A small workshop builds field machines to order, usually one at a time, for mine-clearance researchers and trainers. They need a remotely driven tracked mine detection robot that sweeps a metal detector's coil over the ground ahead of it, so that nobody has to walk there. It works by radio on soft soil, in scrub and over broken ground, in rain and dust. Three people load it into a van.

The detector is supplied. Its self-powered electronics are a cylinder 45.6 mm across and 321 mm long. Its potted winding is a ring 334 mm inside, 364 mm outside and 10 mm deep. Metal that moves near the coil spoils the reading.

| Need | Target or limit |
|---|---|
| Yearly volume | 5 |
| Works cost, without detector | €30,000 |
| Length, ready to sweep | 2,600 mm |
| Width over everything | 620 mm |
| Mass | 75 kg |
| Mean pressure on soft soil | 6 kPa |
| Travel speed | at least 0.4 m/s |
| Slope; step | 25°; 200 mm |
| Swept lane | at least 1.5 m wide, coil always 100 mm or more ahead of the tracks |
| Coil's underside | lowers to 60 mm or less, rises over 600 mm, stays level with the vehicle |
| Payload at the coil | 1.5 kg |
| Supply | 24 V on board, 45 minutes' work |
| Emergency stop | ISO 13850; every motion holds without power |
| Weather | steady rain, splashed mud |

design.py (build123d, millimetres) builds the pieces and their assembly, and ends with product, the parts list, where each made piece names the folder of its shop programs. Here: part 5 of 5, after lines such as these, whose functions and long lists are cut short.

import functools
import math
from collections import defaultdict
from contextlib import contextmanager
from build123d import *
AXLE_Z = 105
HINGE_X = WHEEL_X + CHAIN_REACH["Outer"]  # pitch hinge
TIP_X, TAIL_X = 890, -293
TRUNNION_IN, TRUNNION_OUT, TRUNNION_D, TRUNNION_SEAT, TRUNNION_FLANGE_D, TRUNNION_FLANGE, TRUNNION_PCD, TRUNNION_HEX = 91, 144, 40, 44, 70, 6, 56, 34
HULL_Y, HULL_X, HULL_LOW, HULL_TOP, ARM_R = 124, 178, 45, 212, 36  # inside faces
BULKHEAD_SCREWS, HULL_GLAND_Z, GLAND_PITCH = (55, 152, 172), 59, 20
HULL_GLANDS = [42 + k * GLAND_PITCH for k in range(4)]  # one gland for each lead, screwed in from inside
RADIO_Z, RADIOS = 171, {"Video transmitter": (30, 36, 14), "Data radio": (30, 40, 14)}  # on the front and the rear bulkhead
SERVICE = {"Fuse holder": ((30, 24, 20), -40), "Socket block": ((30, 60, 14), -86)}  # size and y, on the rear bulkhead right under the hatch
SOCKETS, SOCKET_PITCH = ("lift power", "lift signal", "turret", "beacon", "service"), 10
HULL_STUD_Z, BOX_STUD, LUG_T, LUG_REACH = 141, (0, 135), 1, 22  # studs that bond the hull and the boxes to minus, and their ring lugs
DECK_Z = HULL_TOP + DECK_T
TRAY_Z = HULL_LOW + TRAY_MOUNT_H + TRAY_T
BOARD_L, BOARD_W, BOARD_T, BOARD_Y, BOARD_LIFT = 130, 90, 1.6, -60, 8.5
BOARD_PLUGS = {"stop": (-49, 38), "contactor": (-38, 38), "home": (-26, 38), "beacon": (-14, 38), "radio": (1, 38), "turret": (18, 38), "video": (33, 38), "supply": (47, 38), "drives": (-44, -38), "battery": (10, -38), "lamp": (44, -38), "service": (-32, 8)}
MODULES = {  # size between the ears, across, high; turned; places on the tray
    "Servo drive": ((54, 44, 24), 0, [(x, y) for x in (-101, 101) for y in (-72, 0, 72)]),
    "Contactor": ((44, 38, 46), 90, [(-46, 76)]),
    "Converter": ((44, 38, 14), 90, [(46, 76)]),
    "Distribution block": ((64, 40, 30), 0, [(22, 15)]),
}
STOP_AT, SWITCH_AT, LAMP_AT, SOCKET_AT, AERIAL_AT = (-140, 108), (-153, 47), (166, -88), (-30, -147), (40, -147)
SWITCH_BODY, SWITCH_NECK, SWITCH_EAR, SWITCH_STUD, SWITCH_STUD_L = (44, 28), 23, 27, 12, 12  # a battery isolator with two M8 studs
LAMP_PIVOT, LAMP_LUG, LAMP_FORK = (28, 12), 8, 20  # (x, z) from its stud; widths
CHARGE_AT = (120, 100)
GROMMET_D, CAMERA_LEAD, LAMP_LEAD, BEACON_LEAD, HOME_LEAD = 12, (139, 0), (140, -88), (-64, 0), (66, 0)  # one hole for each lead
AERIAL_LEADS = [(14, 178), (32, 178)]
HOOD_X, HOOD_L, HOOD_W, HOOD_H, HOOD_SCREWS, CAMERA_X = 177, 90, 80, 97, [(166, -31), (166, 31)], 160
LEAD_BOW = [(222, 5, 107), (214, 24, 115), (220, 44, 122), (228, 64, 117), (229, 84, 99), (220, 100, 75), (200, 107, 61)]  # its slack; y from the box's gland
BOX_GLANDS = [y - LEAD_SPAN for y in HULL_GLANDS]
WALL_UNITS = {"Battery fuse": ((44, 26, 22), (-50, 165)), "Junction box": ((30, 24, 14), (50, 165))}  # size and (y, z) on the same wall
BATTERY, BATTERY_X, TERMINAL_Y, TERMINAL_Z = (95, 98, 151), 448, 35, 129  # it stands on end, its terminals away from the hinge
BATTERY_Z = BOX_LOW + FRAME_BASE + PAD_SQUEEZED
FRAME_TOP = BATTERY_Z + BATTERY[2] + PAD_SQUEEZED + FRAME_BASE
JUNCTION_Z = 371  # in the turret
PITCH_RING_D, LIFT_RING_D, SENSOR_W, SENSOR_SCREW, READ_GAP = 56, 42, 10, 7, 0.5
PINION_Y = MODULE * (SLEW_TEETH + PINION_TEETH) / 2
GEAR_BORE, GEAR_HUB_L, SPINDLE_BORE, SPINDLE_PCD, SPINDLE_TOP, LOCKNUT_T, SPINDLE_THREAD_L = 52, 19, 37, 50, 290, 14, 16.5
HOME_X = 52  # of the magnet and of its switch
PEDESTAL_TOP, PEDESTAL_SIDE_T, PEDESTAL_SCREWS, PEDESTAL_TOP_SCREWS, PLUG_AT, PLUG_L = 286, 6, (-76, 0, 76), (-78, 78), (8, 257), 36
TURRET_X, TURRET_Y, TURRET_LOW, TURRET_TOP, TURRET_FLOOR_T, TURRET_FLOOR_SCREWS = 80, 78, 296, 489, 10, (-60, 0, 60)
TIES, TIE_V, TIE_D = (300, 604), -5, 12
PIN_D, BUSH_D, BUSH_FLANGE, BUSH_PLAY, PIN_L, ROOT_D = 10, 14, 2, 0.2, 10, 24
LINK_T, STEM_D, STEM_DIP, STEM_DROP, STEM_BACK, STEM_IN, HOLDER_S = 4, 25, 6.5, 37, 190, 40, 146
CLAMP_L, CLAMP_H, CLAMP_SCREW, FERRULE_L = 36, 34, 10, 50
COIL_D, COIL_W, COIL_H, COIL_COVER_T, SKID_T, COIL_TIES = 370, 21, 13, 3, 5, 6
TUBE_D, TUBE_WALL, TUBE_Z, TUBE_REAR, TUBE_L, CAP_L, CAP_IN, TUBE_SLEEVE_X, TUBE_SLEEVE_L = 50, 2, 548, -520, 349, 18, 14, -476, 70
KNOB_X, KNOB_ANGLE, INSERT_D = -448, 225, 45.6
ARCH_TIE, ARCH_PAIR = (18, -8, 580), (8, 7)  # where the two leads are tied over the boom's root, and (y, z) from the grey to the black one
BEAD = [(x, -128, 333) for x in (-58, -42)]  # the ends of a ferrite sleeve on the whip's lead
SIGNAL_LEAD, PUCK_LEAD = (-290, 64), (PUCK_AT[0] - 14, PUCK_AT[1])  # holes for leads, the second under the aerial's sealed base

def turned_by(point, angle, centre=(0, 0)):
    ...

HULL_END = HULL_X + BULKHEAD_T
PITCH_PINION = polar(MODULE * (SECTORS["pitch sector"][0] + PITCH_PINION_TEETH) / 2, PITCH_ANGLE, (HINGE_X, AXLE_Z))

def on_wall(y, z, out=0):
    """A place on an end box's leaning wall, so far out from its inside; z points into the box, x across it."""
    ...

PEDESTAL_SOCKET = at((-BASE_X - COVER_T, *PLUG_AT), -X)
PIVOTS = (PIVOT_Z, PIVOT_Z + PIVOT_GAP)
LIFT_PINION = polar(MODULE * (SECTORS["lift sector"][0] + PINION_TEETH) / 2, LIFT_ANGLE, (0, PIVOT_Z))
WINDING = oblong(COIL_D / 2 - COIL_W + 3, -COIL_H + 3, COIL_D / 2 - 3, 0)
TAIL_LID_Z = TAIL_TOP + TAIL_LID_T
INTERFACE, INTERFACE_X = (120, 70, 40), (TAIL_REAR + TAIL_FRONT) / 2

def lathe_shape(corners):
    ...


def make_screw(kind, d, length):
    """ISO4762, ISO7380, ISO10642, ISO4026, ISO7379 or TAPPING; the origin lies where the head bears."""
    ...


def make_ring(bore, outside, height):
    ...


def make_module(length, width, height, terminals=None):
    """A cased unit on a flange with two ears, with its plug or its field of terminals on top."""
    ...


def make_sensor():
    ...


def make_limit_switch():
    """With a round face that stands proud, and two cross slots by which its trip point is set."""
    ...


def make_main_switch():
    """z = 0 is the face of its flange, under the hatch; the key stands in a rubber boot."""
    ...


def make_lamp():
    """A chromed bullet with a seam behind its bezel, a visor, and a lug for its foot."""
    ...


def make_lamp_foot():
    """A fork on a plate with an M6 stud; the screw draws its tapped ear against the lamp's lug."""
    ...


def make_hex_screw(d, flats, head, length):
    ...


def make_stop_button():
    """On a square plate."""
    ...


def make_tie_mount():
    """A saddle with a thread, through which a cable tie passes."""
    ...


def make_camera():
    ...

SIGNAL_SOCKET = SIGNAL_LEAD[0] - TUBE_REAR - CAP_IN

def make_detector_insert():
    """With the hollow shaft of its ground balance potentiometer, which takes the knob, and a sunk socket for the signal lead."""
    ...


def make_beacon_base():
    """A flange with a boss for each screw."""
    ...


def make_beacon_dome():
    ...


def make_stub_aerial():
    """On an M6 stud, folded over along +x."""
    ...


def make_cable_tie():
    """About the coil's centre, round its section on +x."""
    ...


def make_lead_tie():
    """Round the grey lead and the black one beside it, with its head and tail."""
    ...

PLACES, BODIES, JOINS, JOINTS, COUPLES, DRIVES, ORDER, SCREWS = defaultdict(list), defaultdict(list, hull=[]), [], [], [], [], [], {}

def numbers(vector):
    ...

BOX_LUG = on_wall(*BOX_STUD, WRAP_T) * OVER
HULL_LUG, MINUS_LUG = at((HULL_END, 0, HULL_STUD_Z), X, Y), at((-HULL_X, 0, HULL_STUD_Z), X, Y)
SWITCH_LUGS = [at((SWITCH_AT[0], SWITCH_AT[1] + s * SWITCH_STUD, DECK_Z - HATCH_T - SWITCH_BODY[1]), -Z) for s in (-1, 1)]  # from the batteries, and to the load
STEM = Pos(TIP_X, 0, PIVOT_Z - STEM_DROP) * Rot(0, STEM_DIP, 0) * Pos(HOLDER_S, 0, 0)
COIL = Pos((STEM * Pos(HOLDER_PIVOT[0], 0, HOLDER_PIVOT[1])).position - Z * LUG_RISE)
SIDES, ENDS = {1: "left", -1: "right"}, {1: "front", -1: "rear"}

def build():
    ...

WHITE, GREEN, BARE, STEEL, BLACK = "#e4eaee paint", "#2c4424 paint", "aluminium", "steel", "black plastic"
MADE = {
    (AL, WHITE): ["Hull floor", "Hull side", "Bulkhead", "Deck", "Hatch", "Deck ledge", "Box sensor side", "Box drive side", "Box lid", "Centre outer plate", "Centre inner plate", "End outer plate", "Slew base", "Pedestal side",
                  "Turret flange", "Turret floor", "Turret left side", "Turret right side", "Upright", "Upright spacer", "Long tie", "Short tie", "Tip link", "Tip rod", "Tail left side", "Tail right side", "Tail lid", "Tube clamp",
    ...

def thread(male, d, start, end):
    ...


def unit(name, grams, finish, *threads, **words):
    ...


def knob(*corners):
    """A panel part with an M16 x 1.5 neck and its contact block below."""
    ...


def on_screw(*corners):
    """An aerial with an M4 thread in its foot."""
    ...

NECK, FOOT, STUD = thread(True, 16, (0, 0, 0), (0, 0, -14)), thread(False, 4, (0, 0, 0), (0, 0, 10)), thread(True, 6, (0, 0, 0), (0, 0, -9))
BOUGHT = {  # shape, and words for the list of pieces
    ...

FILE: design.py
    "Detector interface": (lambda: make_module(*INTERFACE), unit("isolated RS-485 data acquisition unit with satellite receiver, 12 V 3 W", 250, BARE)),
    "Detector electronics": (make_detector_insert, unit("self-powered pulse-induction mine detector insert 4.5 V 0.5 W", 420, BLACK, thread(False, 8, (INSERT_D / 2, 0, SIGNAL_SOCKET), (INSERT_D / 2 - 10, 0, SIGNAL_SOCKET)))),
    "Coil winding": (lambda: lathe_shape(WINDING), unit("potted winding of enamelled copper wire, 24 turns", 240, "copper")),
    "Cable tie": (make_cable_tie, unit("nylon cable tie 4.8", 1, "white plastic", material="PA6", flexible=True)),
    "Lead tie": (make_lead_tie, unit("short nylon cable tie 4.8", 1, "white plastic", material="PA6", flexible=True)),
    "Limit switch": (make_limit_switch, unit("inductive proximity switch 12 V, 4 mm on all metals, with slotted feet", 8, "orange plastic")),
    "Home switch": (make_sensor, unit("Hall switch 12 V, 5 mT", 6, "orange plastic")),
    "Angle read head": (make_sensor, unit("magnetic angle read head 5 V", 8, BLACK)),

    "Magnet ring 40": (lambda: make_ring(TRUNNION_D, PITCH_RING_D, 8), unit("magnetic encoder ring, bore 40", 30, BLACK)),
    "Magnet ring 24": (lambda: make_ring(ROOT_D, LIFT_RING_D, 8), unit("magnetic encoder ring, bore 24", 25, BLACK)),
    "Tie mount": (make_tie_mount, unit("nylon cable tie mount with an M3 thread", 1, BLACK, thread(False, 3, (0, 0, 0), (0, 0, 4.5)))),
    "Stop button": (make_stop_button, unit("latching stop button 24 V 3 A", 35, "#c4ccd2 plastic", NECK)),
    "Main switch": (make_main_switch, unit("main switch 24 V 100 A: battery isolator with two M8 studs and a rubber boot", 130, BLACK, *[thread(False, 4, (0, s * SWITCH_EAR, 0), (0, s * SWITCH_EAR, -8)) for s in (-1, 1)],
                                           *[thread(True, 8, *[(0, s * SWITCH_STUD, -SWITCH_BODY[1] - z) for z in (0, SWITCH_STUD_L)]) for s in (-1, 1)])),
    "Lamp": (make_lamp, unit("spotlight 12 V 20 W", 200, "chrome")),
    "Lamp foot": (make_lamp_foot, unit("swivel fork with an M6 stud", 35, "chrome", thread(True, 6, (0, 0, 0), (0, 0, -12)), thread(False, 6, *[(LAMP_PIVOT[0], y / 2, LAMP_PIVOT[1]) for y in (LAMP_LUG, LAMP_FORK)]))),
    "Lamp screw": (lambda: make_hex_screw(6, 10, 4, LAMP_FORK), {"bought": "ISO4017 M6x20", "finish": "stainless steel"}),
    "Charging socket": (knob((11, 0), (11, 8), (9, 10), (0, 10)), unit("sealed charging socket 24 V 10 A with cap", 25, BLACK, NECK)),
    "Camera": (make_camera, unit("sealed wide-angle video camera 12 V 2 W", 110, BLACK, *[thread(False, 4, (0, y, 0), (0, y, 9)) for y in (-12, 12)])),
    "Beacon base": (make_beacon_base, unit("flashing beacon 12 V 3 W", 100, "#a50f1e plastic")),
    "Beacon dome": (make_beacon_dome, unit("flashing beacon 12 V 3 W", 80, "#a50f1e plastic")),
    "Detector knob": (lambda: lathe_shape([(0, -12), (3, -12), (3, 0), (9, 0), (9, 5), (7, 13), (0, 13)]), unit("push-in knob with a knurled 6 mm stem", 8, BLACK)),
    "Whip aerial": (on_screw((20, 0), (20, 5), (6, 20), (4, 24), (4, 50), (1.2, 54), (1.2, 95), (3.5, 97), (3.5, 125), (1.2, 127), (1.2, 225), (0, 225)), unit("whip aerial 433 MHz", 50, BLACK, FOOT)),
    "Satellite aerial": (on_screw((26, 0), (26, 19), (23, 22), (0, 22)), unit("satellite aerial", 45, "#e4eaee plastic", FOOT)),
    "Aerial socket": (lambda: lathe_shape([(0, -9), (3, -9), (3, 0), (6, 0), (6, 4), (4.5, 4), (4.5, 15), (0, 15)]), unit("coaxial feed-through socket, M6", 6, "brass", STUD)),
    "Stub aerial": (make_stub_aerial, unit("folding stub aerial 1.2 GHz", 20, BLACK, STUD)),
}


def folder(name):
    return name.lower().replace(" ", "_")


@functools.cache
def shape(name):
    if name in SCREWS:
        return make_screw(*SCREWS[name])
    return BOUGHT[name][0]() if name in BOUGHT else globals()["make_" + folder(name)]()


def screw_words(name):
    kind, d, length = SCREWS[name]
    return {"bought": f"{kind} M{d}x{length}", "finish": WHITE if name.startswith("Painted") else "blackened steel" if kind == "ISO4762" and d > 4 else "stainless steel"}


# ---------------------------------------------------------------- cables
# Plugs, ties and the cores of a cable are left out
LEAD, RED, GREY = "black rubber", "red plastic", "#9aa4aa plastic"


def lead(d, finish, *run):
    """run: a body's name, the points that lie on that body, the next body's name, and so on."""
    spots = []
    for item in run:
        body = item if isinstance(item, str) else body
        spots += [] if isinstance(item, str) else [(body, Vector(item))]
    legs = [(b[1] - a[1]).normalized() for a, b in zip(spots, spots[1:])]
    square = lambda leg: max(map(abs, leg)) > 0.9999
    ways = [a if square(a) else b if square(b) else (a + b).normalized() for a, b in zip([legs[0], *legs], [*legs, legs[-1]])]
    return {"d": d, "finish": finish, "through": [[body, numbers(p), numbers(way)] for (body, p), way in zip(spots, ways)]}


def plug(name, k=0, pin=0, row=0):
    """Down into a module's plugs, pin millimetres along and row millimetres across from their middle."""
    (_, _, height), angle, places = MODULES[name]
    x, y = turned_by((pin, row), angle, places[k])
    return [(x, y, TRAY_Z + height + 16), (x, y, TRAY_Z + height + 6)]


def header(name):
    """Down into a plug of the controller board."""
    x, y = BOARD_PLUGS[name]
    return [(x, BOARD_Y + y, TRAY_Z + BOARD_LIFT + BOARD_T + z) for z in (22, 0)]


def hop(d, finish, start, end, *between):
    """From plug to plug over the tray."""
    middle = (Vector(start[0]) + Vector(end[0])) / 2
    return lead(d, finish, "hull", *start[::-1], *(between or [(middle.X, middle.Y, max(start[0][2], end[0][2]) + 16)]), *end)


def turned(e, *points):
    return [(e * x, e * y, z) for x, y, z in points]


def bar(x, y):
    """Down into a terminal of the distribution block."""
    return [(px + x, py + y, z) for px, py, z in plug("Distribution block")]


def radio_plug(e, pin):
    return [(e * (HULL_X - RADIOS["Data radio"][2] - x), 0, RADIO_Z + pin) for x in (18, 6)]


def service_plug(name, pin, row=0):
    """Into a unit under the hatch."""
    (_, _, height), y = SERVICE[name]
    return [(height + x - HULL_X, y + row, RADIO_Z + pin) for x in (16, 6)]


def socket(name, side):
    """Into the socket block: side 1 takes the leads that come from above, side -1 those to the tray."""
    return service_plug("Socket block", 7 * side, (2 - SOCKETS.index(name)) * SOCKET_PITCH)


def wall_plug(name, pin, row=0):
    """Into a unit on an end box's wall."""
    (_, _, height), spot = WALL_UNITS[name]
    return [tuple((on_wall(*spot) * Pos(pin, row, height + z)).position) for z in (16, 6)]


def lift_port(pin, row):
    """Into the turret's junction box."""
    return [(row, WALL_UNITS["Junction box"][0][2] + y - TURRET_Y, JUNCTION_Z + pin) for y in (14, 6)]


def barrel(place):
    """Into a ring lug."""
    return [tuple((place * Pos(LUG_REACH + x, 0, 3.6)).position) for x in (14, 0)]


def box_to_hull(e, k):
    """Out through a gland of an end box, in a long bow along the hinge over the floor's skid, and in through a gland of the hull."""
    y, gland = BOX_GLANDS[k], HULL_GLANDS[k]
    bow = turned(e, *[(x, y + along, z) for x, along, z in LEAD_BOW])
    return [*turned(e, (294, y, 126), *[tuple(on_wall(y, AXLE_Z, out).position) for out in (-27, -22, 0, 8, 9)]), *bow[:4], "hull", *bow[4:],
            *turned(e, (HULL_END, gland, HULL_GLAND_Z), (156, gland, HULL_GLAND_Z), (138, gland, 77), (138, gland, 102))]


def fuse_pin(side):
    """On to a stud of a battery's fuse."""
    return wall_plug("Battery fuse", 9 * side)


def over_battery(side):
    """From a terminal over the upper frame and the pitch motor, clear of the chains."""
    x, y = BATTERY_X + BATTERY[0] / 2 + 6, side * TERMINAL_Y
    return [(x, y, BATTERY_Z + TERMINAL_Z), (x + 9, y, 189), (x + 6, y, 204), (x - 9, y, FRAME_TOP + 4.5), (380, y, FRAME_TOP + 4.5)]


def battery_lead(e, plus):
    """To the hull: from a battery's fuse, or from its minus terminal."""
    start = [*fuse_pin(-1)[::-1], (297, -63, 147)] if plus else [*over_battery(1), (330, 4, 202), (301, -22, 182), (296, -38, 150)]
    return [f"{ENDS[e]} pitch", *turned(e, *start), *box_to_hull(e, 0 if plus else 1)]


def backward(run):
    spots = []
    for item in run:
        body = item if isinstance(item, str) else body
        spots += [] if isinstance(item, str) else [(item, body)]
    return [item for spot in spots[::-1] for item in spot[::-1]]


def spindle_way(x, y):
    """Down the hollow spindle; the twist of the slew is taken up over its length."""
    return [(x, y, 322), (x, y, 290), "hull", (x, y, 175), (x, y, 160)]


def hank(turns=4):
    """The spare length of the whip's lead, hung loosely behind the turret, where it gives for the slew."""
    return [(-119 - 0.9 * k, -44 + (36 - k % 5) * math.sin(k * math.pi / 3), 345 + (46 - k % 4) * math.cos(k * math.pi / 3)) for k in range(6 * turns)]


def cables():
    drive, stop, charge = functools.partial(plug, "Servo drive"), (*STOP_AT, DECK_Z - 38), (*CHARGE_AT, DECK_Z - 38)
    below = lambda point, dx=0: [(point[0] + dx, point[1], point[2] - 12), (point[0] + dx, point[1], point[2])]
    through_side = lambda k: [(AERIAL_LEADS[k][0], -HULL_Y - y, AERIAL_LEADS[k][1]) for y in (18, -8)]
    fuse, port = functools.partial(service_plug, "Fuse holder"), functools.partial(wall_plug, "Junction box")
    studs = [below(tuple((place * Pos(0, 0, SWITCH_STUD_L)).position)) for place in SWITCH_LUGS]
    rows, feeds = [0, 1, 2, 5, 4, 3], [(-22, -9), (-14, -9), (-14, 9), (22, -9), (14, -9), (14, 9)]
    out = [
        *[lead(6, RED, f"{ENDS[e]} pitch", *turned(e, *over_battery(-1), (330, -40, 200), (304, -41, 172), *fuse_pin(1))) for e in ENDS],
        lead(6, RED, *battery_lead(1, True), (116, 26, 140), (60, -26, 141), (0, -46, 136), (-70, -20, 136), (-124, -6, 141), (-144, 14, 142), (-122, 35, 144), (-99, 35, 162), *barrel(SWITCH_LUGS[0])),
        lead(6, LEAD, *battery_lead(1, False), (118, 52, 144), (40, 10, 146), (-40, 6, 141), (-90, -34, 148), (-128, -36, 130), *backward(battery_lead(-1, True))),
        lead(6, LEAD, *battery_lead(-1, False), (-118, -52, 128), (-50, 0, 126), (-2, 20, 124), *bar(-6, 9)),
        hop(6, RED, barrel(SWITCH_LUGS[1]), plug("Contactor", 0, -9), (-99, 59, 162), (-122, 59, 144), (-144, 80, 142), (-124, 100, 144), (-84, 88, 152), (-54, 70, 146)),
        hop(6, RED, plug("Contactor", 0, 9), bar(-22, 0), (-36, 72, 142), (-22, 34, 138)),
        hop(6, LEAD, barrel(MINUS_LUG), bar(-22, 9), (-158, 48, 138), (-110, 47, 137), (-60, 44, 139), (-16, 30, 126)),
        *[hop(5, LEAD, bar(*feed), drive(k, -12 if k > 2 else 12)) for k, feed in enumerate(feeds)],
        hop(2.5, RED, studs[0], fuse(7), (-138, 20, 154), (-122, -14, 182)),
        hop(2.5, RED, fuse(3), below(charge, -3), (-80, -8, 176), (-40, 30, 160), (40, 44, 154), (100, 90, 152)),
        hop(2.5, LEAD, below(charge, 3), bar(6, 9), (104, 86, 146), (50, 40, 128)),
        hop(2.5, RED, studs[1], fuse(-3), (-134, 44, 152), (-116, -12, 154)),
        hop(2.5, RED, fuse(-7), plug("Converter", 0, -9), (-90, -26, 146), (-40, 16, 116), (26, 42, 112)),
        hop(2.5, LEAD, plug("Converter", 0, -3), bar(0, 9), (44, 56, 114), (28, 34, 118)),
        hop(3, LEAD, plug("Converter", 0, 9), header("supply"), (66, 60, 114), (68, 0, 114)),
        hop(3, GREY, plug("Converter", 0, -6), header("battery"), (58, 40, 122), (40, -60, 118)),
        hop(3, LEAD, header("stop"), below(stop, 0), (-70, 10, 150), (-84, 70, 160), (-118, 104, 154)),
        hop(3, LEAD, header("contactor"), plug("Contactor", 0, 3), (-58, 20, 136), (-54, 66, 142)),
        hop(3, LEAD, header("radio"), radio_plug(-1, -5), (-30, -18, 126), (-110, -4, 160)),
        hop(3, LEAD, header("video"), radio_plug(1, -6), (56, -16, 126), (116, -4, 158)),
        hop(3, GREY, header("drives"), drive(0, -4)),
        *[hop(3, GREY, drive(a, 4), drive(b, -4), *[(x, y, 128) for x, y in ((-70, 104), (70, 104)) if a == 2]) for a, b in zip(rows, rows[1:])],
        lead(6, LEAD, "hull", (0, PINION_Y - 22.5, 131), (2, PINION_Y - 34, 131), (24, 30, 134), (80, 14, 132), (110, 2, 118), *drive(4, 12)),
        lead(5, GREY, "hull", (21.5, PINION_Y, 110), (34, PINION_Y, 112), (70, 50, 128), (106, 16, 120), *drive(4, 12, 8)),
        hop(6, LEAD, socket("lift power", -1), drive(1, -12), (-122, -52, 150), (-116, -18, 126)),
        hop(6, GREY, socket("lift signal", -1), drive(1, -12, -8), (-116, -66, 144), (-110, -28, 116)),
        hop(4, LEAD, socket("turret", -1), header("turret"), (-70, -76, 136), (4, -36, 118)),
        hop(4, LEAD, socket("beacon", -1), header("beacon"), (-70, -86, 130), (-22, -36, 112)),
        hop(4, GREY, socket("service", -1), header("service"), (-76, -98, 128), (-38, -64, 110)),
        lead(2.5, LEAD, "hull", (HOME_X, -11, 231), (54, -20, 231), (66, -24, 232), (72, -14, 235), (67, -3, 235.5), (*HOME_LEAD, 229), (*HOME_LEAD, 205), (46, -26, 150), (-10, -26, 122), *header("home")),
        lead(4, LEAD, "hull", (CAMERA_X - 16, 0, 234), (139.5, 0, 229), (*CAMERA_LEAD, 215), (*CAMERA_LEAD, 192), *radio_plug(1, 6)),
        lead(4, LEAD, "hull", (152, LAMP_AT[1], 258), (141, LAMP_AT[1], 246), (*LAMP_LEAD, 222), (*LAMP_LEAD, 200), (100, -92, 156), (50, -98, 120), *header("lamp")),
        lead(4, LEAD, "hull", (*SOCKET_AT, 230), (*SOCKET_AT, 262), (-12, -152, 288), (20, -164, 280), (42, -174, 246), (44, -175, 205), (40, -164, 182), *through_side(1), (60, -60, 172), (126, -6, RADIO_Z), *radio_plug(1, 0)),
        lead(3, LEAD, "hull", (*SOCKET_AT, 206), (*SOCKET_AT, 197), (-16, -152, 186), (26, -152, 186), (*AERIAL_AT, 197), (*AERIAL_AT, 206)),
    ]
    for e, track, pitch in ((1, 3, 5), (-1, 2, 0)):
        box = f"{ENDS[e]} pitch"
        out.append(lead(7, LEAD, "hull", *turned(e, (158, -90, AXLE_Z + 6), (146, -88, 124), (126, -80, 130)), *drive(track, 12 * e)))
        motor = lambda r, y: (PITCH_PINION[0] - r, y, PITCH_PINION[1])
        out.append(lead(6, LEAD, box, *turned(e, motor(30, -8), motor(42, -9), (300, -20, 148)), *box_to_hull(e, 2), *turned(e, (127, 77, 119)), *drive(pitch, 12 * e)))
        out.append(lead(6, GREY, box, *turned(e, *port(-9, -4)[::-1], (294, 28, 155), (297, 3, 146)), *box_to_hull(e, 3), *turned(e, (128, 92, 122)), *drive(pitch, 12 * e, 8 * e)))
        out.append(lead(5, GREY, box, *turned(e, motor(22.5, -54), motor(38, -50), (314, -24, 172), (310, 20, 174), *port(-9, 4))))
        out += [lead(2.5, LEAD, box, *turned(e, *way)) for way in (  # those of the limit switches pass under the sector's rim in the wall's pockets
            [(327.7, 108, 129.6), (317, 108, 131), (307, 110, 141), (303, 116, 158), (314, 116, 194), (320, 100, 203), (318, 72, 194), (304, 60, 170), *port(8, -4)],
            [(320.1, 108, 141.8), (314, 108, 141), (310, 112, 150), (308, 116, 164), (310, 116, 194), (315, 100, 202), (312, 72, 194), (300, 60, 174), *port(8, 4)],
            [(HINGE_X, -104, 138.5), (282, -90, 146), (304, -72, 184), (300, -20, 196), (298, 40, 184), *port(0, 4)])]
        out.append(lead(5, "copper", box, *turned(e, *barrel(BOX_LUG)[::-1]), "hull", *turned(e, (212, 72, 141), *barrel(HULL_LUG))))
    out += [
        lead(6, LEAD, "slew", (21, -35, LIFT_PINION[1]), (8, -30, LIFT_PINION[1]), (-3, -12, 338), *spindle_way(-4, -7), (-24, -22, 146), (-80, -54, 168), *socket("lift power", 1)),
        lead(6, GREY, "slew", *lift_port(-9, -4)[::-1], (-10, -24, 360), (-10, 0, 344), *spindle_way(-9, 3), (-30, -10, 153), (-70, -54, 182), (-110, -74, 182), *socket("lift signal", 1)),
        lead(5, GREY, "slew", (LIFT_PINION[0], -62, LIFT_PINION[1] + 21.5), (42, -56, 380), (30, -36, 378), (12, -36, 366), *lift_port(-9, 4)),
        *[lead(2.5, LEAD, "slew", *way) for way in (
            [(-32.8, 74, 380.4), (-43, 72, 385), (-50, 56, 386), (-34, 10, 378), *lift_port(1, -4)], [(55, 74, 429.9), (56, 71, 441), (56, 52, 440), (44, 10, 400), *lift_port(1, 4)],
            [(-26.5, -70, 425), (-27, -56, 418), (-14, -38, 394), *lift_port(9, 0)])],
        lead(4, LEAD, "tail box", (INTERFACE_X, -28, 444), (INTERFACE_X, -30, 458), (-316, -52, 479), (-286, -55, 480), (-250, -55, 480), "slew", (-216, -50, 458), (-200, -36, 408), (-182, -24, 374), (-156, -24, 378), (-134, -36, 406),
             (-104, -40, 412), (-70, -40, 412), (-30, -22, 392), (2, -2, 352), *spindle_way(6, -4), (-4, -24, 146), (-70, -74, 164), *socket("turret", 1)),
        lead(4, LEAD, "tail box", (-362, -70, 516), (-336, -86, 520), (-296, -96, 518), (-266, -90, 510), (-242, -78, 490), "slew", (-214, -68, 446), (-176, -60, 408), (-146, -52, 394), *hank()[::-1], (-118, -68, 396), (-108, -95, 378),
             (-88, -116, 350), *BEAD, (-10, -130, 326), "hull", (20, -143, 300), (28, -156, 250), (26, -176, 212), (16, -166, 184), *through_side(0), (-20, -80, 168), (-120, -10, 174), *radio_plug(-1, 5)),
        lead(6, LEAD, "tail box", (-406, 15, 588), (-457, 24, 594), (-501, 36, 580), (-541, 36, 550), (-547, 24, 508), (-524, 12, 427), (-486, 4, 342), (-453, 0, 336), (-380, 0, 371), "hull", (-328, 0, 365), (-232, 4, 313), (-168, 8, 268),
             *[(PEDESTAL_SOCKET * Pos(0, 0, PLUG_L + z)).position for z in (10, 2)]),
        lead(6, LEAD, "hull", *[(PEDESTAL_SOCKET * Pos(0, 0, -z)).position for z in (8, 10)], (-69, 4, 247), (*BEACON_LEAD, 229), (*BEACON_LEAD, 203), (-74, -24, 190), (-96, -80, 192), *socket("beacon", 1)),
        lead(4, LEAD, "tail box", (SIGNAL_LEAD[0], TUBE_D / 2 + 16, TUBE_Z), (SIGNAL_LEAD[0], 48, TUBE_Z), (*SIGNAL_LEAD, 532), (*SIGNAL_LEAD, 496), (-316, 44, 470), (INTERFACE_X, 28, 456), (INTERFACE_X, 28, 444)),
        lead(3, LEAD, "tail box", (*PUCK_LEAD, TAIL_LID_Z), (*PUCK_LEAD, 498), (-330, -44, 484), (INTERFACE_X, -12, 460), (INTERFACE_X, -10, 444)),
    ]
    on_stem = lambda x, y=0, z=0: (STEM * Pos(x, y, z)).position
    arch = lambda y, lift: ["upper boom", *[(ARCH_TIE[0] + x, y, ARCH_TIE[2] + lift) for x in (-4, 4)], (83, y, 585 + lift), (162 + lift, y, 548 + lift), (206 + lift, y, 486), "lift", (220 + lift, y, 432), (246, y, 410 + lift), (272, y, 430), (TIES[0], y, 444), (TIES[1], y, 444),
                            (690, y + 40, 440), (770, y - 30, 414), "tip link"]  # slack for the lift, on both sides of the ties
    out.append(lead(5, LEAD, "tail box", (TUBE_REAR + TUBE_L - CAP_IN, 0, TUBE_Z), (-138, 0, TUBE_Z), (-70, 0, 562), *arch(ARCH_TIE[1] + ARCH_PAIR[0], ARCH_PAIR[1]), on_stem(-STEM_BACK - 20), on_stem(-STEM_BACK), on_stem(STEM_IN + 20), on_stem(215, 0, -2), on_stem(239, 0, -18),
                    *[COIL.position + Vector(x, 0, z) for x, z in ((-40, 4), (-54, -4), (-80, -4), (10 - COIL_D / 2, -4))]))
    out.append(lead(8, GREY, "tail box", (INTERFACE_X, 12, 444), (INTERFACE_X + 2, 8, 466), (-312, -16, 487), (-288, -22, 490), (-248, -22, 490), (-160, -16, 516), (-70, -10, 550), *arch(ARCH_TIE[1], 0),
                    on_stem(-STEM_BACK - 14, -26), on_stem(-STEM_BACK + 20, -31), on_stem(-110, -31), on_stem(-70, -24), on_stem(-FERRULE_L, -17)))
    return out


if __name__ == "__main__":
    build()
    assembly = Compound(children=[
        *[place * shape("Hull side") for place in PLACES["Hull side"]],  # Hull side
        *[place * shape("Blind grommet") for place in PLACES["Blind grommet"]],  # Blind grommet
        *[place * shape("Track gearmotor") for place in PLACES["Track gearmotor"]],  # Track gearmotor
        *[place * shape("Track gearmotor shaft") for place in PLACES["Track gearmotor shaft"]],  # Track gearmotor shaft
        *[place * shape("Cap screw M5x10") for place in PLACES["Cap screw M5x10"]],  # Cap screw M5x10
        *[place * shape("Deck ledge") for place in PLACES["Deck ledge"]],  # Deck ledge
        *[place * shape("Clinch nut M4") for place in PLACES["Clinch nut M4"]],  # Clinch nut M4
        *[place * shape("Button screw M4x12") for place in PLACES["Button screw M4x12"]],  # Button screw M4x12
        *[place * shape("Box drive side") for place in PLACES["Box drive side"]],  # Box drive side
        *[place * shape("Bearing 6808 inner ring") for place in PLACES["Bearing 6808 inner ring"]],  # Bearing 6808 inner ring
        *[place * shape("Bearing 6808 outer ring") for place in PLACES["Bearing 6808 outer ring"]],  # Bearing 6808 outer ring
        *[place * shape("Bearing retainer") for place in PLACES["Bearing retainer"]],  # Bearing retainer
        *[place * shape("Button screw M3x8") for place in PLACES["Button screw M3x8"]],  # Button screw M3x8
        *[place * shape("Limit switch") for place in PLACES["Limit switch"]],  # Limit switch
        *[place * shape("Cap screw M3x12") for place in PLACES["Cap screw M3x12"]],  # Cap screw M3x12
        *[place * shape("Drive trunnion") for place in PLACES["Drive trunnion"]],  # Drive trunnion
        *[place * shape("Needle bearing") for place in PLACES["Needle bearing"]],  # Needle bearing
        *[place * shape("Countersunk screw M5x16") for place in PLACES["Countersunk screw M5x16"]],  # Countersunk screw M5x16
        *[place * shape("Dowel pin") for place in PLACES["Dowel pin"]],  # Dowel pin
        *[place * shape("Bearing 6001 inner ring") for place in PLACES["Bearing 6001 inner ring"]],  # Bearing 6001 inner ring
        *[place * shape("Bearing 6001 outer ring") for place in PLACES["Bearing 6001 outer ring"]],  # Bearing 6001 outer ring
        *[place * shape("Pitch sector") for place in PLACES["Pitch sector"]],  # Pitch sector
        *[place * shape("Set screw M5x8") for place in PLACES["Set screw M5x8"]],  # Set screw M5x8
        *[place * shape("Pitch bracket") for place in PLACES["Pitch bracket"]],  # Pitch bracket
        *[place * shape("Pitch gearmotor") for place in PLACES["Pitch gearmotor"]],  # Pitch gearmotor
        *[place * shape("Pitch gearmotor shaft") for place in PLACES["Pitch gearmotor shaft"]],  # Pitch gearmotor shaft
        *[place * shape("Pitch pinion") for place in PLACES["Pitch pinion"]],  # Pitch pinion
        *[place * shape("Countersunk screw M6x20") for place in PLACES["Countersunk screw M6x20"]],  # Countersunk screw M6x20
        *[place * shape("Axle boss") for place in PLACES["Axle boss"]],  # Axle boss
        *[place * shape("Shaft seal") for place in PLACES["Shaft seal"]],  # Shaft seal
        *[place * shape("Bearing 6004 inner ring") for place in PLACES["Bearing 6004 inner ring"]],  # Bearing 6004 inner ring
        *[place * shape("Bearing 6004 outer ring") for place in PLACES["Bearing 6004 outer ring"]],  # Bearing 6004 outer ring
        *[place * shape("Centre shaft") for place in PLACES["Centre shaft"]],  # Centre shaft
        *[place * shape("Button screw M5x20") for place in PLACES["Button screw M5x20"]],  # Button screw M5x20
        *[place * shape("Hinge shaft") for place in PLACES["Hinge shaft"]],  # Hinge shaft
        *[place * shape("Thrust washer") for place in PLACES["Thrust washer"]],  # Thrust washer
        *[place * shape("Sprocket") for place in PLACES["Sprocket"]],  # Sprocket
        *[place * shape("End washer") for place in PLACES["End washer"]],  # End washer
        *[place * shape("Countersunk screw M6x16") for place in PLACES["Countersunk screw M6x16"]],  # Countersunk screw M6x16
        *[place * shape("End shaft") for place in PLACES["End shaft"]],  # End shaft
        *[place * shape("Seal sleeve") for place in PLACES["Seal sleeve"]],  # Seal sleeve
        *[place * shape("Outer chain") for place in PLACES["Outer chain"]],  # Outer chain
        *[place * shape("Inner chain") for place in PLACES["Inner chain"]],  # Inner chain
        *[place * shape("Chain case B") for place in PLACES["Chain case B"]],  # Chain case B
        *[place * shape("Case seal") for place in PLACES["Case seal"]],  # Case seal
        *[place * shape("Bearing 6805 inner ring") for place in PLACES["Bearing 6805 inner ring"]],  # Bearing 6805 inner ring
        *[place * shape("Bearing 6805 outer ring") for place in PLACES["Bearing 6805 outer ring"]],  # Bearing 6805 outer ring
        *[place * shape("Case cap") for place in PLACES["Case cap"]],  # Case cap
        *[place * shape("Cap screw M5x20") for place in PLACES["Cap screw M5x20"]],  # Cap screw M5x20
        *[place * shape("Chain shoe") for place in PLACES["Chain shoe"]],  # Chain shoe
        *[place * shape("Case lid") for place in PLACES["Case lid"]],  # Case lid
        *[place * shape("Cap screw M4x20") for place in PLACES["Cap screw M4x20"]],  # Cap screw M4x20
        *[place * shape("Self-locking set screw") for place in PLACES["Self-locking set screw"]],  # Self-locking set screw
        *[place * shape("Tensioner bracket") for place in PLACES["Tensioner bracket"]],  # Tensioner bracket
        *[place * shape("End standoff") for place in PLACES["End standoff"]],  # End standoff
        *[place * shape("End inner plate") for place in PLACES["End inner plate"]],  # End inner plate
        *[place * shape("End spacer") for place in PLACES["End spacer"]],  # End spacer
        *[place * shape("Cap screw M8x12") for place in PLACES["Cap screw M8x12"]],  # Cap screw M8x12
        *[place * shape("End roller axle") for place in PLACES["End roller axle"]],  # End roller axle
        *[place * shape("End roller") for place in PLACES["End roller"]],  # End roller
        *[place * shape("Cap screw M6x12") for place in PLACES["Cap screw M6x12"]],  # Cap screw M6x12
        *[place * shape("Cap screw M5x25") for place in PLACES["Cap screw M5x25"]],  # Cap screw M5x25
        *[place * shape("Cap screw M8x40") for place in PLACES["Cap screw M8x40"]],  # Cap screw M8x40
        *[place * shape("Idler") for place in PLACES["Idler"]],  # Idler
        *[place * shape("Idler axle") for place in PLACES["Idler axle"]],  # Idler axle
        *[place * shape("Idler collar") for place in PLACES["Idler collar"]],  # Idler collar
        *[place * shape("Washer M8") for place in PLACES["Washer M8"]],  # Washer M8
        *[place * shape("Cap screw M8x16") for place in PLACES["Cap screw M8x16"]],  # Cap screw M8x16
        *[place * shape("Centre belt") for place in PLACES["Centre belt"]],  # Centre belt
        *[place * shape("End belt") for place in PLACES["End belt"]],  # End belt
        *[place * shape("End cleat") for place in PLACES["End cleat"]],  # End cleat
        *[place * shape("Track wheel") for place in PLACES["Track wheel"]],  # Track wheel
        *[place * shape("End stub") for place in PLACES["End stub"]],  # End stub
        *[place * shape("End outer plate") for place in PLACES["End outer plate"]],  # End outer plate
        *[place * shape("Box sensor side") for place in PLACES["Box sensor side"]],  # Box sensor side
        *[place * shape("Angle read head") for place in PLACES["Angle read head"]],  # Angle read head
        *[place * shape("Trunnion") for place in PLACES["Trunnion"]],  # Trunnion
        *[place * shape("Magnet ring 40") for place in PLACES["Magnet ring 40"]],  # Magnet ring 40
        *[place * shape("Chain case A") for place in PLACES["Chain case A"]],  # Chain case A
        *[place * shape("Centre standoff") for place in PLACES["Centre standoff"]],  # Centre standoff
        *[place * shape("Cap screw M6x20") for place in PLACES["Cap screw M6x20"]],  # Cap screw M6x20
        *[place * shape("Set screw M6x25") for place in PLACES["Set screw M6x25"]],  # Set screw M6x25
        *[place * shape("Centre inner plate") for place in PLACES["Centre inner plate"]],  # Centre inner plate
        *[place * shape("Centre roller axle") for place in PLACES["Centre roller axle"]],  # Centre roller axle
        *[place * shape("Jack block") for place in PLACES["Jack block"]],  # Jack block
        *[place * shape("Button screw M4x10") for place in PLACES["Button screw M4x10"]],  # Button screw M4x10
        *[place * shape("Top roller axle") for place in PLACES["Top roller axle"]],  # Top roller axle
        *[place * shape("Jack screw") for place in PLACES["Jack screw"]],  # Jack screw
        *[place * shape("Centre roller") for place in PLACES["Centre roller"]],  # Centre roller
        *[place * shape("Top roller") for place in PLACES["Top roller"]],  # Top roller
        *[place * shape("Centre spacer") for place in PLACES["Centre spacer"]],  # Centre spacer
        *[place * shape("Bulkhead") for place in PLACES["Bulkhead"]],  # Bulkhead
        *[place * shape("Wide cable gland M12") for place in PLACES["Wide cable gland M12"]],  # Wide cable gland M12
        *[place * shape("Video transmitter") for place in PLACES["Video transmitter"]],  # Video transmitter
        *[place * shape("Button screw M3x6") for place in PLACES["Button screw M3x6"]],  # Button screw M3x6
        *[place * shape("Cap screw M5x16") for place in PLACES["Cap screw M5x16"]],  # Cap screw M5x16
        *[place * shape("Ring lug M5") for place in PLACES["Ring lug M5"]],  # Ring lug M5
        *[place * shape("Nut M5") for place in PLACES["Nut M5"]],  # Nut M5
        *[place * shape("Box wrap") for place in PLACES["Box wrap"]],  # Box wrap
        *[place * shape("Clinch nut M3") for place in PLACES["Clinch nut M3"]],  # Clinch nut M3
        *[place * shape("Clinch nut M6") for place in PLACES["Clinch nut M6"]],  # Clinch nut M6
        *[place * shape("Button screw M6x8") for place in PLACES["Button screw M6x8"]],  # Button screw M6x8
        *[place * shape("Battery fuse") for place in PLACES["Battery fuse"]],  # Battery fuse
        *[place * shape("Junction box") for place in PLACES["Junction box"]],  # Junction box
        *[place * shape("Breather") for place in PLACES["Breather"]],  # Breather
        *[place * shape("Thin nut M16") for place in PLACES["Thin nut M16"]],  # Thin nut M16
        *[place * shape("Data radio") for place in PLACES["Data radio"]],  # Data radio
        *[place * shape("Fuse holder") for place in PLACES["Fuse holder"]],  # Fuse holder
        *[place * shape("Socket block") for place in PLACES["Socket block"]],  # Socket block
        *[place * shape("Grommet 12 long") for place in PLACES["Grommet 12 long"]],  # Grommet 12 long
        *[place * shape("Button screw M4x8") for place in PLACES["Button screw M4x8"]],  # Button screw M4x8
        *[place * shape("Hull floor") for place in PLACES["Hull floor"]],  # Hull floor
        *[place * shape("Tray mount") for place in PLACES["Tray mount"]],  # Tray mount
        *[place * shape("Centre cleat") for place in PLACES["Centre cleat"]],  # Centre cleat
        *[place * shape("Centre stub") for place in PLACES["Centre stub"]],  # Centre stub
        *[place * shape("Centre outer plate") for place in PLACES["Centre outer plate"]],  # Centre outer plate
        *[place * shape("Painted screw M6x12") for place in PLACES["Painted screw M6x12"]],  # Painted screw M6x12
        *[place * shape("Battery frame") for place in PLACES["Battery frame"]],  # Battery frame
        *[place * shape("Battery pad") for place in PLACES["Battery pad"]],  # Battery pad
        *[place * shape("Battery liner") for place in PLACES["Battery liner"]],  # Battery liner
        *[place * shape("Battery post") for place in PLACES["Battery post"]],  # Battery post
        *[place * shape("Button screw M4x25") for place in PLACES["Button screw M4x25"]],  # Button screw M4x25
        *[place * shape("Battery") for place in PLACES["Battery"]],  # Battery
        *[place * shape("Lid gasket") for place in PLACES["Lid gasket"]],  # Lid gasket
        *[place * shape("Box lid") for place in PLACES["Box lid"]],  # Box lid
        *[place * shape("Tray") for place in PLACES["Tray"]],  # Tray
        *[place * shape("Board standoff") for place in PLACES["Board standoff"]],  # Board standoff
        *[place * shape("Controller board") for place in PLACES["Controller board"]],  # Controller board
        *[place * shape("Servo drive") for place in PLACES["Servo drive"]],  # Servo drive
        *[place * shape("Contactor") for place in PLACES["Contactor"]],  # Contactor
        *[place * shape("Converter") for place in PLACES["Converter"]],  # Converter
        *[place * shape("Distribution block") for place in PLACES["Distribution block"]],  # Distribution block
        *[place * shape("Button screw M4x6") for place in PLACES["Button screw M4x6"]],  # Button screw M4x6
        *[place * shape("Deck") for place in PLACES["Deck"]],  # Deck
        *[place * shape("Grommet 4 long") for place in PLACES["Grommet 4 long"]],  # Grommet 4 long
        *[place * shape("Slew base") for place in PLACES["Slew base"]],  # Slew base
        *[place * shape("Grommet 12 long for 6") for place in PLACES["Grommet 12 long for 6"]],  # Grommet 12 long for 6
        *[place * shape("Grommet 12 long for 2.5") for place in PLACES["Grommet 12 long for 2.5"]],  # Grommet 12 long for 2.5
        *[place * shape("Cap screw M5x12") for place in PLACES["Cap screw M5x12"]],  # Cap screw M5x12
        *[place * shape("Hatch sill") for place in PLACES["Hatch sill"]],  # Hatch sill
        *[place * shape("Slew housing") for place in PLACES["Slew housing"]],  # Slew housing
        *[place * shape("Bearing 71910 inner ring") for place in PLACES["Bearing 71910 inner ring"]],  # Bearing 71910 inner ring
        *[place * shape("Bearing 71910 outer ring") for place in PLACES["Bearing 71910 outer ring"]],  # Bearing 71910 outer ring
        *[place * shape("Home switch") for place in PLACES["Home switch"]],  # Home switch
        *[place * shape("Turret gearmotor") for place in PLACES["Turret gearmotor"]],  # Turret gearmotor
        *[place * shape("Turret gearmotor shaft") for place in PLACES["Turret gearmotor shaft"]],  # Turret gearmotor shaft
        *[place * shape("Cap screw M4x16") for place in PLACES["Cap screw M4x16"]],  # Cap screw M4x16
        *[place * shape("Slew pinion") for place in PLACES["Slew pinion"]],  # Slew pinion
        *[place * shape("Set screw M4x5") for place in PLACES["Set screw M4x5"]],  # Set screw M4x5
        *[place * shape("Slew spindle") for place in PLACES["Slew spindle"]],  # Slew spindle
        *[place * shape("Key 6x4x18") for place in PLACES["Key 6x4x18"]],  # Key 6x4x18
        *[place * shape("Slew gear") for place in PLACES["Slew gear"]],  # Slew gear
        *[place * shape("Stop pin") for place in PLACES["Stop pin"]],  # Stop pin
        *[place * shape("Home magnet") for place in PLACES["Home magnet"]],  # Home magnet
        *[place * shape("V-ring") for place in PLACES["V-ring"]],  # V-ring
        *[place * shape("Locknut") for place in PLACES["Locknut"]],  # Locknut
        *[place * shape("Slew bridge") for place in PLACES["Slew bridge"]],  # Slew bridge
        *[place * shape("Bearing 6804 inner ring") for place in PLACES["Bearing 6804 inner ring"]],  # Bearing 6804 inner ring
        *[place * shape("Bearing 6804 outer ring") for place in PLACES["Bearing 6804 outer ring"]],  # Bearing 6804 outer ring
        *[place * shape("Countersunk screw M6x25") for place in PLACES["Countersunk screw M6x25"]],  # Countersunk screw M6x25
        *[place * shape("Pedestal side") for place in PLACES["Pedestal side"]],  # Pedestal side
        *[place * shape("Pedestal cover") for place in PLACES["Pedestal cover"]],  # Pedestal cover
        *[place * shape("Pedestal socket") for place in PLACES["Pedestal socket"]],  # Pedestal socket
        *[place * shape("Charging socket") for place in PLACES["Charging socket"]],  # Charging socket
        *[place * shape("Camera") for place in PLACES["Camera"]],  # Camera
        *[place * shape("Camera hood") for place in PLACES["Camera hood"]],  # Camera hood
        *[place * shape("Tapping screw") for place in PLACES["Tapping screw"]],  # Tapping screw
        *[place * shape("Lamp foot") for place in PLACES["Lamp foot"]],  # Lamp foot
        *[place * shape("Nut M6") for place in PLACES["Nut M6"]],  # Nut M6
        *[place * shape("Lamp") for place in PLACES["Lamp"]],  # Lamp
        *[place * shape("Lamp screw") for place in PLACES["Lamp screw"]],  # Lamp screw
        *[place * shape("Aerial socket") for place in PLACES["Aerial socket"]],  # Aerial socket
        *[place * shape("Stub aerial") for place in PLACES["Stub aerial"]],  # Stub aerial
        *[place * shape("Turret flange") for place in PLACES["Turret flange"]],  # Turret flange
        *[place * shape("Turret floor") for place in PLACES["Turret floor"]],  # Turret floor
        *[place * shape("Turret left side") for place in PLACES["Turret left side"]],  # Turret left side
        *[place * shape("Countersunk screw M4x20") for place in PLACES["Countersunk screw M4x20"]],  # Countersunk screw M4x20
        *[place * shape("Root shaft") for place in PLACES["Root shaft"]],  # Root shaft
        *[place * shape("Key 8x7x25") for place in PLACES["Key 8x7x25"]],  # Key 8x7x25
        *[place * shape("Lift sector") for place in PLACES["Lift sector"]],  # Lift sector
        *[place * shape("Magnet ring 24") for place in PLACES["Magnet ring 24"]],  # Magnet ring 24
        *[place * shape("Lift bracket") for place in PLACES["Lift bracket"]],  # Lift bracket
        *[place * shape("Countersunk screw M4x16") for place in PLACES["Countersunk screw M4x16"]],  # Countersunk screw M4x16
        *[place * shape("Turret pinion") for place in PLACES["Turret pinion"]],  # Turret pinion
        *[place * shape("Turret right side") for place in PLACES["Turret right side"]],  # Turret right side
        *[place * shape("Turret back") for place in PLACES["Turret back"]],  # Turret back
        *[place * shape("Cap screw M4x40") for place in PLACES["Cap screw M4x40"]],  # Cap screw M4x40
        *[place * shape("Turret hood") for place in PLACES["Turret hood"]],  # Turret hood
        *[place * shape("Cable gland M12") for place in PLACES["Cable gland M12"]],  # Cable gland M12
        *[place * shape("Thin nut M12") for place in PLACES["Thin nut M12"]],  # Thin nut M12
        *[place * shape("Girder B") for place in PLACES["Girder B"]],  # Girder B
        *[place * shape("Pivot bush") for place in PLACES["Pivot bush"]],  # Pivot bush
        *[place * shape("Girder hub") for place in PLACES["Girder hub"]],  # Girder hub
        *[place * shape("Countersunk screw M4x12") for place in PLACES["Countersunk screw M4x12"]],  # Countersunk screw M4x12
        *[place * shape("Set screw M5x10") for place in PLACES["Set screw M5x10"]],  # Set screw M5x10
        *[place * shape("Long tie") for place in PLACES["Long tie"]],  # Long tie
        *[place * shape("Short tie") for place in PLACES["Short tie"]],  # Short tie
        *[place * shape("Girder A") for place in PLACES["Girder A"]],  # Girder A
        *[place * shape("Upright spacer") for place in PLACES["Upright spacer"]],  # Upright spacer
        *[place * shape("Upright") for place in PLACES["Upright"]],  # Upright
        *[place * shape("Cap screw M6x35") for place in PLACES["Cap screw M6x35"]],  # Cap screw M6x35

        *[place * shape("Washer M6") for place in PLACES["Washer M6"]],  # Washer M6
        *[place * shape("Tail wrap") for place in PLACES["Tail wrap"]],  # Tail wrap
        *[place * shape("Wide cable gland M16") for place in PLACES["Wide cable gland M16"]],  # Wide cable gland M16
        *[place * shape("Detector interface") for place in PLACES["Detector interface"]],  # Detector interface
        *[place * shape("Tail left side") for place in PLACES["Tail left side"]],  # Tail left side
        *[place * shape("Tail right side") for place in PLACES["Tail right side"]],  # Tail right side
        *[place * shape("Tail lid") for place in PLACES["Tail lid"]],  # Tail lid
        *[place * shape("Tube clamp") for place in PLACES["Tube clamp"]],  # Tube clamp
        *[place * shape("Beacon post") for place in PLACES["Beacon post"]],  # Beacon post
        *[place * shape("Whip aerial") for place in PLACES["Whip aerial"]],  # Whip aerial
        *[place * shape("Satellite aerial") for place in PLACES["Satellite aerial"]],  # Satellite aerial
        *[place * shape("Detector tube") for place in PLACES["Detector tube"]],  # Detector tube
        *[place * shape("Soft-tipped set screw") for place in PLACES["Soft-tipped set screw"]],  # Soft-tipped set screw
        *[place * shape("Tube sleeve") for place in PLACES["Tube sleeve"]],  # Tube sleeve
        *[place * shape("Detector electronics") for place in PLACES["Detector electronics"]],  # Detector electronics
        *[place * shape("Detector knob") for place in PLACES["Detector knob"]],  # Detector knob
        *[place * shape("Signal plug") for place in PLACES["Signal plug"]],  # Signal plug
        *[place * shape("Cap seal") for place in PLACES["Cap seal"]],  # Cap seal
        *[place * shape("Tube cap") for place in PLACES["Tube cap"]],  # Tube cap
        *[place * shape("Screw plug") for place in PLACES["Screw plug"]],  # Screw plug
        *[place * shape("Cable boot") for place in PLACES["Cable boot"]],  # Cable boot
        *[place * shape("Beacon plate") for place in PLACES["Beacon plate"]],  # Beacon plate
        *[place * shape("Beacon base") for place in PLACES["Beacon base"]],  # Beacon base
        *[place * shape("Beacon dome") for place in PLACES["Beacon dome"]],  # Beacon dome
        *[place * shape("Shoulder screw") for place in PLACES["Shoulder screw"]],  # Shoulder screw
        *[place * shape("Stem clamp") for place in PLACES["Stem clamp"]],  # Stem clamp
        *[place * shape("Stem") for place in PLACES["Stem"]],  # Stem
        *[place * shape("Tip link") for place in PLACES["Tip link"]],  # Tip link
        *[place * shape("Button screw M4x16") for place in PLACES["Button screw M4x16"]],  # Button screw M4x16
        *[place * shape("Tip rod") for place in PLACES["Tip rod"]],  # Tip rod
        *[place * shape("Ferrule") for place in PLACES["Ferrule"]],  # Ferrule
        *[place * shape("Coil holder") for place in PLACES["Coil holder"]],  # Coil holder
        *[place * shape("Rating plate") for place in PLACES["Rating plate"]],  # Rating plate
        *[place * shape("Coil former") for place in PLACES["Coil former"]],  # Coil former
        *[place * shape("Coil winding") for place in PLACES["Coil winding"]],  # Coil winding
        *[place * shape("Coil cover") for place in PLACES["Coil cover"]],  # Coil cover
        *[place * shape("Lug washer") for place in PLACES["Lug washer"]],  # Lug washer
        *[place * shape("Coil skid") for place in PLACES["Coil skid"]],  # Coil skid
        *[place * shape("Cable tie") for place in PLACES["Cable tie"]],  # Cable tie
        *[place * shape("Coil screw") for place in PLACES["Coil screw"]],  # Coil screw
        *[place * shape("Coil nut") for place in PLACES["Coil nut"]],  # Coil nut
        *[place * shape("Hatch gasket") for place in PLACES["Hatch gasket"]],  # Hatch gasket
        *[place * shape("Hatch") for place in PLACES["Hatch"]],  # Hatch
        *[place * shape("Stop button") for place in PLACES["Stop button"]],  # Stop button
        *[place * shape("Main switch") for place in PLACES["Main switch"]],  # Main switch
        *[place * shape("Ring lug M8") for place in PLACES["Ring lug M8"]],  # Ring lug M8
        *[place * shape("Nut M8") for place in PLACES["Nut M8"]],  # Nut M8
        *[place * shape("Tie mount") for place in PLACES["Tie mount"]],  # Tie mount
        *[place * shape("Painted screw M3x8") for place in PLACES["Painted screw M3x8"]],  # Painted screw M3x8
        *[place * shape("Pedestal plug") for place in PLACES["Pedestal plug"]],  # Pedestal plug
        *[place * shape("Lead tie") for place in PLACES["Lead tie"]],  # Lead tie
        *[place * shape("Ferrite bead") for place in PLACES["Ferrite bead"]],  # Ferrite bead
    ])

    product = {
        "name": "Tracked mine detection robot",
        "yearly": 5,
        "pieces": {
            **{name: {"folder": folder(name), "material": material, "finish": finish} for (material, finish), names in MADE.items() for name in names},
            **{name: words for name, (_, words) in BOUGHT.items()},
            **{name: screw_words(name) for name in SCREWS},
        },
        "bodies": dict(BODIES),
        "joins": JOINS,
        "joints": JOINTS,
        "loops": [{"between": ["upper boom", body], "at": [x, 0, PIVOTS[1]], "axis": [0, 1, 0]} for body, x in (("tip link", TIP_X), ("tail box", TAIL_X))],
        "couples": COUPLES,
        "drives": DRIVES,
        "tools": [{"on": "Coil holder-1", "at": numbers(COIL.position), "payload_kg": 1.5}],
        "rolls": {"along": [1, 0, 0], "wheels": [["left track", "Track wheel-5"], ["right track", "Track wheel-8"]], "driven_by": "left track"},
        # 24 V, 77 A peak: two 12 V 12 Ah batteries in series, one in each vented end box with an 80 A fuse at its plus terminal, then the 100 A main switch on M8 studs; leads of 10 mm2, each in its own gland.
        #   The charging socket lies across the pair, ahead of the switch, behind a 7.5 A fuse. Hull and boxes are bonded to the minus bar by 10 mm2, so that a chafed lead blows its battery's fuse.
        # 24 V drives, 75 A peak: from the main switch through the 100 A contactor to the distribution block; from there two cores of 2.5 mm2 to each of six servo drives (15 A, 30 A peak), behind a breaker of 20 A (tracks) or 10 A.
        #   Left and right track (200 W, 20 A peak): one cable each, with motor, brake and encoder cores. Every brake takes 0.4 A.
        #   Front and rear pitch (100 W, 10 A), slew and lift (70 W, 6 A): a black cable each with 3 x 1 mm2 for the phases and 2 x 0.25 for the brake, and a grey one for the signals.
        #   At each pitch and at the lift a junction box gathers the motor's Hall and encoder lead, two limit switches (12 V) and the angle read head (5 V) into 12 x 0.14 mm2 to the drive's inputs:
        #   three Hall, two encoder, two limit and two read head cores, 5 V, 12 V and minus. The lift's cables pass the hollow spindle.
        #   Lift, detector interface and beacon are plugged in at the socket block under the hatch, which also has the processor's programming socket; the whip goes to the radio beside it.
        # 12 V, 5 A: converter, ahead of the contactor and behind a 7.5 A fuse under the hatch; feeds the controller board and through it radio, video transmitter, camera, lamp, beacon, home switch and detector interface,
        #   and the drives' sensor supplies by the RS-485 daisy chain (12 V, A, B, minus). A sense lead from the converter's 24 V input gives the board the batteries' voltage.
        # 5 V, 0.3 A: regulator on the controller board, for its processor and line driver.
        # 4.5 V: the detector's own cells; its coil lead and the screen lead run along the boom, its signal lead into the tail box's interface, and on through the spindle.
        # Aerials: the whip goes to the data radio, the stub through the deck's socket to the video transmitter, the satellite aerial to the interface.
        # Stop: the stop button and the board's relay, which the processor's watchdog or a lost radio link drops, lie in series with the contactor's coil; without power all six brakes close.
        #   The relay holds itself through the button and its own contact, so releasing the button starts nothing: only a reset from the console, one short pulse, pulls it in again (ISO 13850).
        #   The processor reads the button and the contactor's auxiliary contact, and refuses the reset if the contactor has not opened.
        "cables": cables(),
        "order": ORDER,
        "show": [
            {"move": {"lift": -14}, "seconds": 0.8},
            {"move": {"slew": 45}, "seconds": 0.8},
            {"move": {"slew": -45}, "light": True, "seconds": 1.5},
            {"move": {"slew": 0, "left track": 120, "right track": 120}, "seconds": 1},
            {"move": {"lift": 25, "front pitch": 30, "rear pitch": 20}, "seconds": 1.2},
            {"move": {"lift": 0, "front pitch": 0, "rear pitch": 0, "left track": 360, "right track": 360}, "seconds": 1.2},
        ],
        "tolerances": {"together": [["Hull side", "Drive trunnion"], ["Box drive side", "Pitch bracket"], ["Slew base", "Slew bridge"], ["Turret left side", "Lift bracket"]]},
        "carries": [{"on": ["Coil holder-1"], "newtons": 15}],
        "spec": {"size": [2300, 550, 730], "grams": 58000, "volts": 24},
    }
    product["pieces"]["Slew spindle"]["threads"] = [thread(True, 50, (0, 0, 0), (0, 0, SPINDLE_THREAD_L))]
